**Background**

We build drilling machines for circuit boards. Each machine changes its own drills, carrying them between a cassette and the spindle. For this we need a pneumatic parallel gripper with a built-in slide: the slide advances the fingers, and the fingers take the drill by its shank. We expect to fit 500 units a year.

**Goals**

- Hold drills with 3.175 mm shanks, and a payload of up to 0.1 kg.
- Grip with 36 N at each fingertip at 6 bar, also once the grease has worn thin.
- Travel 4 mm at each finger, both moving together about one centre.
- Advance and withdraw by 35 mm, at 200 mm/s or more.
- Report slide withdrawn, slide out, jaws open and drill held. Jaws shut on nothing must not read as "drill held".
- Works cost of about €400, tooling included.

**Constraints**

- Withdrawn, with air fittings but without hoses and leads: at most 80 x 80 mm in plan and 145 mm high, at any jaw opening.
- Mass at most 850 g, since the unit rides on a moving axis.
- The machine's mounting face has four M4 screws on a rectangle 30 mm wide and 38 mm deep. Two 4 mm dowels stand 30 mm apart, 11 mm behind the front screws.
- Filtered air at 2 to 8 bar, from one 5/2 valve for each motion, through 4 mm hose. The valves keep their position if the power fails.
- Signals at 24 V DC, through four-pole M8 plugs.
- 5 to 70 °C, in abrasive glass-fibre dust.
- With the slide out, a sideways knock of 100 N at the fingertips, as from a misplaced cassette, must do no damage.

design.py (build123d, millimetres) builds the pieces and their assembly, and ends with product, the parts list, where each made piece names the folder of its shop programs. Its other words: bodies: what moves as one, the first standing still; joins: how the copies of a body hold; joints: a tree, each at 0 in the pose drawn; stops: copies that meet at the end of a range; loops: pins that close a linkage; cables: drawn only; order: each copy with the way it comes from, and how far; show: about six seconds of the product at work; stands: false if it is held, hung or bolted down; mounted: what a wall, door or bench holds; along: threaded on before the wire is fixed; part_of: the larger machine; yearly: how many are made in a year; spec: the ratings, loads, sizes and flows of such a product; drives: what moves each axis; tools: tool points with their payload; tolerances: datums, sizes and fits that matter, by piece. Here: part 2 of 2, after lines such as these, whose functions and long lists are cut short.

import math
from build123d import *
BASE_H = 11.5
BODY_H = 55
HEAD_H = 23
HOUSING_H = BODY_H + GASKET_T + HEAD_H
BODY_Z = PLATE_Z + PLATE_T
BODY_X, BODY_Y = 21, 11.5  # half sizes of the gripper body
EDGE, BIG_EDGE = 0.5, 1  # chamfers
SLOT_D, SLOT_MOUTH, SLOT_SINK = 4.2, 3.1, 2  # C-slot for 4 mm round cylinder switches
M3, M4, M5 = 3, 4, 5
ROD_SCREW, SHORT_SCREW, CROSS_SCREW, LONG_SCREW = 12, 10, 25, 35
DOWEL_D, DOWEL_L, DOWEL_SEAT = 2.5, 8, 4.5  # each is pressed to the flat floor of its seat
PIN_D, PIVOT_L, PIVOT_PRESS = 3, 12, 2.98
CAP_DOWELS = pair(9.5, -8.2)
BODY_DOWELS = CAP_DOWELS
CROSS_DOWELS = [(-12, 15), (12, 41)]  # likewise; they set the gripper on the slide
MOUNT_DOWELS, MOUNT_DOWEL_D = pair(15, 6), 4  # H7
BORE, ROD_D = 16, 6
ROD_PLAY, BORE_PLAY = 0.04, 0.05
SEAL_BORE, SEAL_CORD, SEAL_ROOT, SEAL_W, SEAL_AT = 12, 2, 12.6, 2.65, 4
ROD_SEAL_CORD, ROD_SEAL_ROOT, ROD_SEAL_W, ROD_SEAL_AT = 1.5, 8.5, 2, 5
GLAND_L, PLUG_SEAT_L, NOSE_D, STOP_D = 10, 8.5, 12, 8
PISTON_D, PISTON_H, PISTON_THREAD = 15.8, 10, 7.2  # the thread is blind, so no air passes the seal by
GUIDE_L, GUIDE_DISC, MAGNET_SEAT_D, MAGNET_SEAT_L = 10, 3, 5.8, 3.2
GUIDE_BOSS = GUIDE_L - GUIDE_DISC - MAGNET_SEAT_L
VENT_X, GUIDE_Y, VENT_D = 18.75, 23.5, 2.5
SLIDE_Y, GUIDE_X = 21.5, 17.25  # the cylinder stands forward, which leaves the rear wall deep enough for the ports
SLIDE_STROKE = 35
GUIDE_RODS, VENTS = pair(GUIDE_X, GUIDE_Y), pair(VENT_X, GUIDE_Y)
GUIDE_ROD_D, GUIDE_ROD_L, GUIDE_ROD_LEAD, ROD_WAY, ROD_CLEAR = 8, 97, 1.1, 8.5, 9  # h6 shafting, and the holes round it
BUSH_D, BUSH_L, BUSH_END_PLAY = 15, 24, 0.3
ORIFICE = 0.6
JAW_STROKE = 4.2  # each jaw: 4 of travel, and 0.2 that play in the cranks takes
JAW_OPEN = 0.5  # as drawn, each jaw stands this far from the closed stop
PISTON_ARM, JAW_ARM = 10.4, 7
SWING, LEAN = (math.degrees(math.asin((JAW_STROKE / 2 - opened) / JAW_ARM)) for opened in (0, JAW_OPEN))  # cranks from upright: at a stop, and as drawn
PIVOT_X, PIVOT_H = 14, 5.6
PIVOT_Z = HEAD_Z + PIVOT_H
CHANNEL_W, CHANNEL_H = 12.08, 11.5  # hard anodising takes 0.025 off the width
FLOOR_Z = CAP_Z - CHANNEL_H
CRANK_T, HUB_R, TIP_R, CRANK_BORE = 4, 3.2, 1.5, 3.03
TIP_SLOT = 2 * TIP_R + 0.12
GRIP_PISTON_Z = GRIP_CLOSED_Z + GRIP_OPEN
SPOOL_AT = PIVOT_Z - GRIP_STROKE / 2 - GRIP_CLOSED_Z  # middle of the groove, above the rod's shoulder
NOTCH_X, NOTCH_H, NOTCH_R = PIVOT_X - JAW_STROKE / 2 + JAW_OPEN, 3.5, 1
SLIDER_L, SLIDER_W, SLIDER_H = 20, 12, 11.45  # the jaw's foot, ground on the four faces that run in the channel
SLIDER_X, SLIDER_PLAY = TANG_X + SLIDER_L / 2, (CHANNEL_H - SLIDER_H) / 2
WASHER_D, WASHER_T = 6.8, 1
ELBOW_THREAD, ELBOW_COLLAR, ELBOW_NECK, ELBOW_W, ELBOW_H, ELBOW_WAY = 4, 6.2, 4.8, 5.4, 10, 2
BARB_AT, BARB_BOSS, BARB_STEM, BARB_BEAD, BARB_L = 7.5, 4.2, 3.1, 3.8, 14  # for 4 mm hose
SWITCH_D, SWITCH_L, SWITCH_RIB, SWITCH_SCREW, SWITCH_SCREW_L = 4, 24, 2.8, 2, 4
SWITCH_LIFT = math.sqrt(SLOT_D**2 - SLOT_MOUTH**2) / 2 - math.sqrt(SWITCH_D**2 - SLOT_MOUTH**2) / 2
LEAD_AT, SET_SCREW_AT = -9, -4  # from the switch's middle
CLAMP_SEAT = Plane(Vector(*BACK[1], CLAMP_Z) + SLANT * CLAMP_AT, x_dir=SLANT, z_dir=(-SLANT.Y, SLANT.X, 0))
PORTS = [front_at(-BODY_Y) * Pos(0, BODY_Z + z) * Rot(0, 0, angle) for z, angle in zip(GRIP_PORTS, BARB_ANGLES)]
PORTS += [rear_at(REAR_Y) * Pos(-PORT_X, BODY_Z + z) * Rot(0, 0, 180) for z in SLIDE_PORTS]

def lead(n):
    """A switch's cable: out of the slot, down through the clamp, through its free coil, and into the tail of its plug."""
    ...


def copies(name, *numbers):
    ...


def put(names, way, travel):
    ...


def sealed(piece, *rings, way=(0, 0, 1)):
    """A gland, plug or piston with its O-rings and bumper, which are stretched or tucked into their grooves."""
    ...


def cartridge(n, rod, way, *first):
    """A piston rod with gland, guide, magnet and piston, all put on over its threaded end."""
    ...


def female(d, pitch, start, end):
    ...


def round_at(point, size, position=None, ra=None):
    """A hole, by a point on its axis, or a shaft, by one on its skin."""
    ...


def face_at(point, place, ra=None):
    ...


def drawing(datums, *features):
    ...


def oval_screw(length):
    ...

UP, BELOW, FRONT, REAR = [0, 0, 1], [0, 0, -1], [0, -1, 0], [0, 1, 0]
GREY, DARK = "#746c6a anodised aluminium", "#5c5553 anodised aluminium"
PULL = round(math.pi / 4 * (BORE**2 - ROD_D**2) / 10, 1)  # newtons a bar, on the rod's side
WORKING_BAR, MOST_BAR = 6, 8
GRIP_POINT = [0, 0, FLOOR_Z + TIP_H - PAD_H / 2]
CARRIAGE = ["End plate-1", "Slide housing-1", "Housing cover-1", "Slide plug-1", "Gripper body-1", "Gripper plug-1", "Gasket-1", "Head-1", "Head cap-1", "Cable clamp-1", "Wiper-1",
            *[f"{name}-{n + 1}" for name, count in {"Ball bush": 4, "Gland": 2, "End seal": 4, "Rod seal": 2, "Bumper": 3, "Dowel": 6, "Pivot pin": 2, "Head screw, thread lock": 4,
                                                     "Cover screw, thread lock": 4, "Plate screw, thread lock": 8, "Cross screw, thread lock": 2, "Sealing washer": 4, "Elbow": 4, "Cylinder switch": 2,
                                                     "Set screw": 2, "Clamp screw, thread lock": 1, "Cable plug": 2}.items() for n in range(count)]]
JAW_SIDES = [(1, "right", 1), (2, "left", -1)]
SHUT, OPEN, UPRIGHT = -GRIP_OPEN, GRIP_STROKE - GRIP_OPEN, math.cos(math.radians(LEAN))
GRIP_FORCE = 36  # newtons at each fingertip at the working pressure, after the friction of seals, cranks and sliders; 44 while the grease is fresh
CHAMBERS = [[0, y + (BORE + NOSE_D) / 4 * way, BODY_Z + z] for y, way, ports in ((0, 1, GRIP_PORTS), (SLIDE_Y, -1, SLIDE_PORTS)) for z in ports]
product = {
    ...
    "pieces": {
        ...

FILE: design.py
        "Gland": {"folder": "gland", "material": "brass C360", "finish": "brass"},
        "Piston guide": {"folder": "piston_guide", "material": "phosphor bronze", "finish": "bronze"},
        "Piston": {"folder": "piston", "material": "aluminium 6061-T6", "finish": "aluminium", "threads": [female(M4, 0.7, [0, 0, 0], [0, 0, PISTON_THREAD])]},
        "Gasket": {"folder": "gasket", "material": "card", "finish": "#d0484e plastic"},
        "Head": {"folder": "head", "material": "aluminium 6061-T6", "finish": GREY},
        "Head cap": {"folder": "head_cap", "material": "aluminium 6061-T6", "finish": DARK},
        "Bell crank": {"folder": "bell_crank", "material": "alloy steel 42CrMo4", "finish": "blackened steel"},
        "Jaw": {"folder": "jaw", "material": "alloy steel 42CrMo4", "finish": "nickel"},
        "Cable clamp": {"folder": "cable_clamp", "material": "aluminium 6061-T6", "finish": GREY},
        "Ball bush": {"bought": "linear ball bush 8 x 15 x 24, standard, 274 N, sealed at both ends, greased", "material": "bearing steel", "finish": "ground steel", "grams": 16},
        "Wiper": {"bought": "rod wiper 6 x 10 x 3.5, polyurethane 90 Shore A", "material": "polyurethane rubber", "finish": "#2f5fa0 rubber", "grams": 0.15},
        "Magnet": {"bought": "ring magnet 12 x 6 x 3, magnetised along, neodymium", "material": "neodymium magnet", "finish": "nickel", "grams": 1.9},
        "Piston seal": {"bought": "ORING 12x2", "material": "rubber NBR"},
        "End seal": {"bought": "ORING 12x2", "material": "rubber NBR"},
        "Rod seal": {"bought": "ORING 6x1.5", "material": "rubber NBR"},
        "Bumper": {"bought": "bumper ring 10 x 6.5 x 3, polyurethane 90 Shore A", "material": "polyurethane rubber", "finish": "#c9a04a rubber", "grams": 0.2},
        "Dowel": {"bought": "ISO2338 2.5x8"},
        "Pivot pin": {"bought": "hardened dowel pin 3 m6 x 12, steel, ISO 8734", "material": "hardened steel, 60 HRC", "finish": "ground steel", "grams": 0.67},
        "Head screw, thread lock": oval_screw(LONG_SCREW),
        "Cover screw, thread lock": oval_screw(SHORT_SCREW),
        "Plate screw, thread lock": {"bought": "ISO7045 M3x10", "finish": "nickel"},
        "Clamp screw, thread lock": {"bought": "ISO7045 M3x10", "finish": "nickel"},
        "Rod screw, thread lock": {"bought": "ISO4762 M3x12"},
        "Cross screw, thread lock": {"bought": "ISO4762 M3x25"},
        "Set screw": {"bought": "ISO4026 M2x4"},
        "Sealing washer": {"bought": "sealing washer M5, 5.1 x 6.8 x 1, nylon", "material": "PA6", "finish": "#77716a plastic", "grams": 0.02},
        "Elbow": {"bought": "miniature elbow hose barb fitting M5, hose 4 mm, nickel-plated brass, 10 bar", "material": "brass", "finish": "nickel", "grams": 3,
                  "threads": [{"male": True, "d": M5, "pitch": 0.8, "from": [0, 0, 0], "to": [0, 0, -ELBOW_THREAD]}]},
        "Cylinder switch": {"bought": "magnetic cylinder position sensor for 4 mm C-slot, range 50 mm, two taught outputs, 24 V DC 100 mA, PNP, four-wire",
                            "material": "PA6", "finish": "black plastic", "grams": 1,
                            "threads": [female(SWITCH_SCREW, 0.4, [SET_SCREW_AT, 0, 0], [SET_SCREW_AT, 0, SWITCH_LIFT - SLOT_SINK - SWITCH_D / 2])]},
        "Cable plug": {"bought": "moulded cable plug M8 A, 4 pins, snap-in, 30 V, 3 A", "material": "PVC", "finish": "#38383a plastic", "grams": 2.5},
    },
    "bodies": {
        "base": ["Base block-1"],
        "carriage": CARRIAGE,  # the cable plugs hang on their leads, and in use stand still in the machine's sockets
        "gripper piston": ["Gripper rod-1", "Rod head-1", "Piston guide-2", "Magnet-2", "Piston-2", "Piston seal-2"],
        **{f"{side} crank": [f"Bell crank-{n}"] for n, side, _ in JAW_SIDES},
        **{f"{side} jaw": [f"Jaw-{n}"] for n, side, _ in JAW_SIDES},
    },
    "joins": [
        *[[pin, "Head-1", "press"] for pin in copies("Pivot pin", 1, 2) + copies("Dowel", 3, 4)],
        *[[pin, "Gripper body-1", "press"] for pin in copies("Dowel", 1, 2, 5, 6)],
        *[[rod, "Base block-1", "press"] for rod in copies("Guide rod", 1, 2)],
        *[[bumper, seat, "press"] for bumper, seat in zip(copies("Bumper", 1, 2, 3), ("Gland-1", "Gland-2", "Slide plug-1"))],  # the seat's lip bites into it all round
        *[[f"Magnet-{n}", f"Piston guide-{n}", "glue"] for n in (1, 2)],
        ["Piston-1", "Slide rod-1", "glue"], ["Piston-2", "Gripper rod-1", "glue"], ["Rod head-1", "Gripper rod-1", "glue"],  # screwed on, with anaerobic thread lock
    ],
    "joints": [
        {"name": "slide", "type": "slide", "on": "base", "moves": "carriage", "at": [0, GUIDE_Y, BODY_Z + BUSH_L], "axis": UP, "range": [0, SLIDE_STROKE]},
        {"name": "grip", "type": "slide", "on": "carriage", "moves": "gripper piston", "at": [0, 0, GRIP_PISTON_Z], "axis": UP, "range": [SHUT, OPEN]},
        *[{"name": f"{side} crank", "type": "hinge", "on": "carriage", "moves": f"{side} crank", "at": [s * PIVOT_X, 0, PIVOT_Z], "axis": [0, s, 0], "range": [LEAN - SWING, LEAN + SWING]}
          for _, side, s in JAW_SIDES],
        *[{"name": f"{side} jaw", "type": "slide", "on": "carriage", "moves": f"{side} jaw", "at": [s * SLIDER_X, 0, FLOOR_Z + CHANNEL_H / 2], "axis": [s, 0, 0], "range": [-JAW_OPEN, JAW_STROKE - JAW_OPEN]}
          for _, side, s in JAW_SIDES],
    ],
    "loops": [
        *[{"type": "slot", "between": ["gripper piston", f"{side} crank"], "at": [s * (PIVOT_X - PISTON_ARM * UPRIGHT), 0, GRIP_PISTON_Z + SPOOL_AT], "axis": REAR, "along": [1, 0, 0]}
          for _, side, s in JAW_SIDES],
        *[{"type": "slot", "between": [f"{side} jaw", f"{side} crank"], "at": [s * NOTCH_X, 0, PIVOT_Z + JAW_ARM * UPRIGHT], "axis": REAR, "along": UP} for _, side, s in JAW_SIDES],
    ],
    "stops": [
        {"joint": "slide", "at": 0, "between": ["Piston-1", "Bumper-3"]},
        {"joint": "slide", "at": SLIDE_STROKE, "between": ["Piston guide-1", "Bumper-1"]},
        {"joint": "grip", "at": SHUT, "between": ["Piston-2", "Gripper plug-1"]},
        {"joint": "grip", "at": OPEN, "between": ["Piston guide-2", "Bumper-2"]},
    ],
    "drives": [  # rated on the rod's side; the other side gives a sixth more
        {"joint": "slide", "by": ["Piston-1", "Slide housing-1"], "rated": PULL * WORKING_BAR, "peak": PULL * MOST_BAR, "speed": 200},
        {"joint": "grip", "by": ["Gripper body-1", "Piston-2"], "rated": PULL * WORKING_BAR, "peak": PULL * MOST_BAR, "speed": 100},  # as throttled in the machine
    ],
    "tools": [{"on": "Jaw-1", "at": GRIP_POINT, "payload_kg": 0.1}],
    # Air: 2 to 8 bar from one 5/2 valve an axis in the machine. Lower front elbow opens, upper closes; upper rear elbow advances, lower withdraws.
    # Supply: 24 V DC, 0.2 A, from the machine's controller through the two M8 plugs (pin 1 plus, 3 minus, 4 and 2 signals).
    # Each sensor resolves its magnet's place to 0.1 mm over the whole stroke, and switches in two taught windows, which allow for the other cylinder's magnet and the bumpers' give.
    # Cylinder switch-1 reports "slide withdrawn" and "slide out", each 2 mm either way, through Cable plug-1.
    # Cylinder switch-2 reports "jaws open", 1 mm either way, and "shank gripped", 0.3 mm either way, through Cable plug-2; the machine reads it with the slide at either end.
    # Shut on nothing, the piston goes 0.6 mm further than on a shank, and neither is on.
    # The stop button, the valves and the guard belong to the machine; the jaws and the gap under the carriage pinch without it.
    "cables": [lead(0), lead(1)],
    "order": [
        sealed("Gland-1", "End seal-1", "Rod seal-1", "Bumper-1"),
        sealed("Gland-2", "End seal-2", "Rod seal-2", "Bumper-2", way=BELOW),
        sealed("Slide plug-1", "End seal-3", "Bumper-3", way=BELOW),
        sealed("Gripper plug-1", "End seal-4"),
        sealed("Piston-1", "Piston seal-1"),
        sealed("Piston-2", "Piston seal-2"),
        cartridge(1, "Slide rod-1", UP, "Wiper-1"),
        cartridge(2, "Gripper rod-1", BELOW),
        {"group": "head", "steps": [  # each crank is laid in its nest, and its pin is pressed to the floor of the hole
            {"put": ["Head-1"]},
            put("Bell crank-1", UP, 25), put("Pivot pin-1", FRONT, 20), put("Bell crank-2", UP, 25), put("Pivot pin-2", FRONT, 20),
        ]},
        {"group": "gripper", "steps": [
            {"put": ["Gripper body-1"]},
            put(copies("Dowel", 1, 2), UP, 10), put(copies("Dowel", 5, 6), REAR, 10),
            put("@cartridge 2", UP, 65), put("Gasket-1", UP, 15),
            put("@head", UP, 15),  # the cranks' tips land on the rod's flange
            put("Rod head-1", UP, 30),  # 0.6 N m, against a pin spanner in the piston, which is still open from below
            put("Jaw-1", UP, 20), put("Jaw-2", UP, 20),
            put("Head cap-1", FRONT, 30), put(copies("Dowel", 3, 4), UP, 12), put(copies("Head screw, thread lock", 1, 2, 3, 4), UP, 40),
            put("@Gripper plug-1", BELOW, 30),
        ]},
        {"group": "carriage", "steps": [
            {"put": ["Slide housing-1"]},
            put("@Slide plug-1", UP, 20), put("Housing cover-1", UP, 10), put(copies("Cover screw, thread lock", 1, 2, 3, 4), UP, 15),
            put("@gripper", FRONT, 20), put(copies("Cross screw, thread lock", 1, 2), REAR, 40),
            put(copies("Ball bush", 1, 2), BELOW, 50), put(copies("Ball bush", 3, 4), BELOW, 30),
            put("@cartridge 1", BELOW, 70),
            put("End plate-1", BELOW, 15), put(copies("Plate screw, thread lock", *range(1, 9)), BELOW, 15),
            put(copies("Sealing washer", 1, 2), FRONT, 5), put(copies("Elbow", 1, 2), FRONT, 10),
            put(copies("Sealing washer", 3, 4), REAR, 5), put(copies("Elbow", 3, 4), REAR, 10),
            put(copies("Cylinder switch", 1, 2), BELOW, 80), put("Set screw-1", REAR, 8), put("Set screw-2", [1, 0, 0], 15),
            put(copies("Cable plug", 1, 2), REAR, 30),  # each switch comes with its set screw, lead and plug
            put("Cable clamp-1", list(CLAMP_SEAT.z_dir), 10), put("Clamp screw, thread lock-1", list(CLAMP_SEAT.z_dir), 12),
        ]},
        {"put": ["Base block-1"]},
        put(copies("Guide rod", 1, 2), UP, 15), put("@carriage", UP, 95),
        put("Rod screw, thread lock-1", BELOW, 15),  # tightened with the slide withdrawn, so that the piston rod finds its line
    ],
    "show": [
        {"move": {"grip": OPEN}, "seconds": 0.6},
        {"move": {"slide": SLIDE_STROKE}, "seconds": 1},
        {"move": {"grip": SHUT}, "seconds": 0.6},
        {"move": {"slide": 0}, "seconds": 1},
        {"move": {"slide": SLIDE_STROKE}, "seconds": 1},
        {"move": {"grip": OPEN}, "seconds": 0.6},
        {"move": {"slide": 0}, "seconds": 1},
        {"move": {"grip": 0}, "seconds": 0.6},
    ],
    "tolerances": {  # the bores' sizes and roughness hold after anodising and polishing
        "Base block": drawing([(0, 0, 0), *[(x, y, BASE_H / 2) for x, y in MOUNT_DOWELS]],
                              *[round_at((x, y, BASE_H / 2), "H6", 0.02) for x, y in GUIDE_RODS]),
        "Guide rod": drawing([(GUIDE_ROD_D / 2, 0, GUIDE_ROD_L / 2), (0, 0, 0)], round_at((GUIDE_ROD_D / 2, 0, GUIDE_ROD_L / 2), "h6", ra=0.4)),
        "Slide housing": drawing([(0, BODY_Y + EDGE, 0), (0, SLIDE_Y, HOUSING_H / 2), (0, BODY_Y, HOUSING_H / 2)],
                                 round_at((0, SLIDE_Y, HOUSING_H / 2), "H8", ra=0.4), face_at((0, BODY_Y, HOUSING_H / 2), 0.03),
                                 *[round_at((x, y, BUSH_L), "H7", 0.02) for x, y in GUIDE_RODS],
                                 *[round_at((x, BODY_Y + DOWEL_SEAT / 2, z), "H7", 0.03) for x, z in CROSS_DOWELS]),
        "Gripper body": drawing([(0, BODY_Y, BODY_H / 2), *[(x, BODY_Y - DOWEL_SEAT / 2, z) for x, z in CROSS_DOWELS]],
                                round_at((0, 0, BODY_H / 2), "H8", 0.05, 0.4), face_at((0, BODY_Y - 1, 0), 0.03),
                                *[round_at((x, BODY_Y - DOWEL_SEAT / 2, z), "H7", 0.03) for x, z in CROSS_DOWELS],
                                *[round_at((x, y, BODY_H - DOWEL_SEAT / 2), "H7", 0.03) for x, y in BODY_DOWELS]),
        "Gland": drawing([(NOSE_D / 2, 0, 0), ((BORE - BORE_PLAY) / 2, 0, SEAL_AT - 1)],
                         round_at(((BORE - BORE_PLAY) / 2, 0, SEAL_AT - 1), "h8"), round_at((0, 0, ROD_SEAL_AT / 2), "H7", 0.02, 0.8)),
        "Piston guide": drawing([(ROD_D / 2, 0, 0), (0, 0, GUIDE_L / 2)],
                                round_at((0, 0, GUIDE_L / 2), "H7"), round_at(((BORE - BORE_PLAY) / 2, 0, GUIDE_BOSS + GUIDE_DISC / 2), "h7", 0.02, 0.8)),
        **{rod: drawing([((ROD_D - ROD_PLAY) / 2, 0, -GLAND_L), (ROD_D / 2 - EDGE, 0, 0)], round_at(((ROD_D - ROD_PLAY) / 2, 0, -GLAND_L), "h7", ra=0.2))
           for rod in ("Slide rod", "Gripper rod")},
        "Head": drawing([(0, -BODY_Y + 1, HEAD_H), *[(x, y, HEAD_H - DOWEL_SEAT / 2) for x, y in CAP_DOWELS]],
                        *[round_at((x, -PIVOT_L / 3, PIVOT_H), "H7", 0.05) for x in (-PIVOT_X, PIVOT_X)],
                        *[round_at((x, y, DOWEL_SEAT / 2), "H7", 0.03) for x, y in BODY_DOWELS],
                        *[face_at((0, side * CHANNEL_W / 2, HEAD_H - CHANNEL_H / 2), 0.015) for side in (-1, 1)],
                        face_at((SLIDER_X, SLIDER_W / 3, HEAD_H - CHANNEL_H), 0.02)),
        "Bell crank": drawing([(HUB_R - 1, 0, CRANK_T / 2), (0, 0, 0)], round_at((0, 0, 0), "H7", ra=0.4)),
        "Jaw": drawing([(SLIDER_X / 2, 0, SLIDER_PLAY), (SLIDER_X, -SLIDER_W / 2, CHANNEL_H / 2), (NOTCH_X - TIP_SLOT / 2, 0, NOTCH_H / 2)],
                       face_at((SLIDER_X, SLIDER_W / 3, CHANNEL_H - SLIDER_PLAY), 0.008, 0.4), face_at((SLIDER_X, SLIDER_W / 2, CHANNEL_H / 2), 0.008, 0.4),
                       face_at((NOTCH_X + TIP_SLOT / 2, 0, NOTCH_H / 2), 0.03)),
    },
    "spec": {
        "grams": 700,
        "volts": 24,
        "celsius": [5, 70],
        "mates": [["Base block-1", "M4"]],
        "work": [{"drive": "grip", "by": "fluid", "out": "right jaw", "travel": JAW_STROKE, "newtons": GRIP_FORCE, "rated": PULL * WORKING_BAR}],
        "loads": [{"in": "Gripper body-1", "bar": MOST_BAR}, {"in": "Slide housing-1", "bar": MOST_BAR}],
        "flows": [{"of": "air", "bar": MOST_BAR, "in": list((port * Pos(BARB_L - 1, 0, WASHER_T + BARB_AT)).position), "out": chamber, "bore": bore}
                  for port, chamber, bore in zip(PORTS, CHAMBERS, [ELBOW_WAY] * 2 + [ORIFICE] * 2)],
    },
}
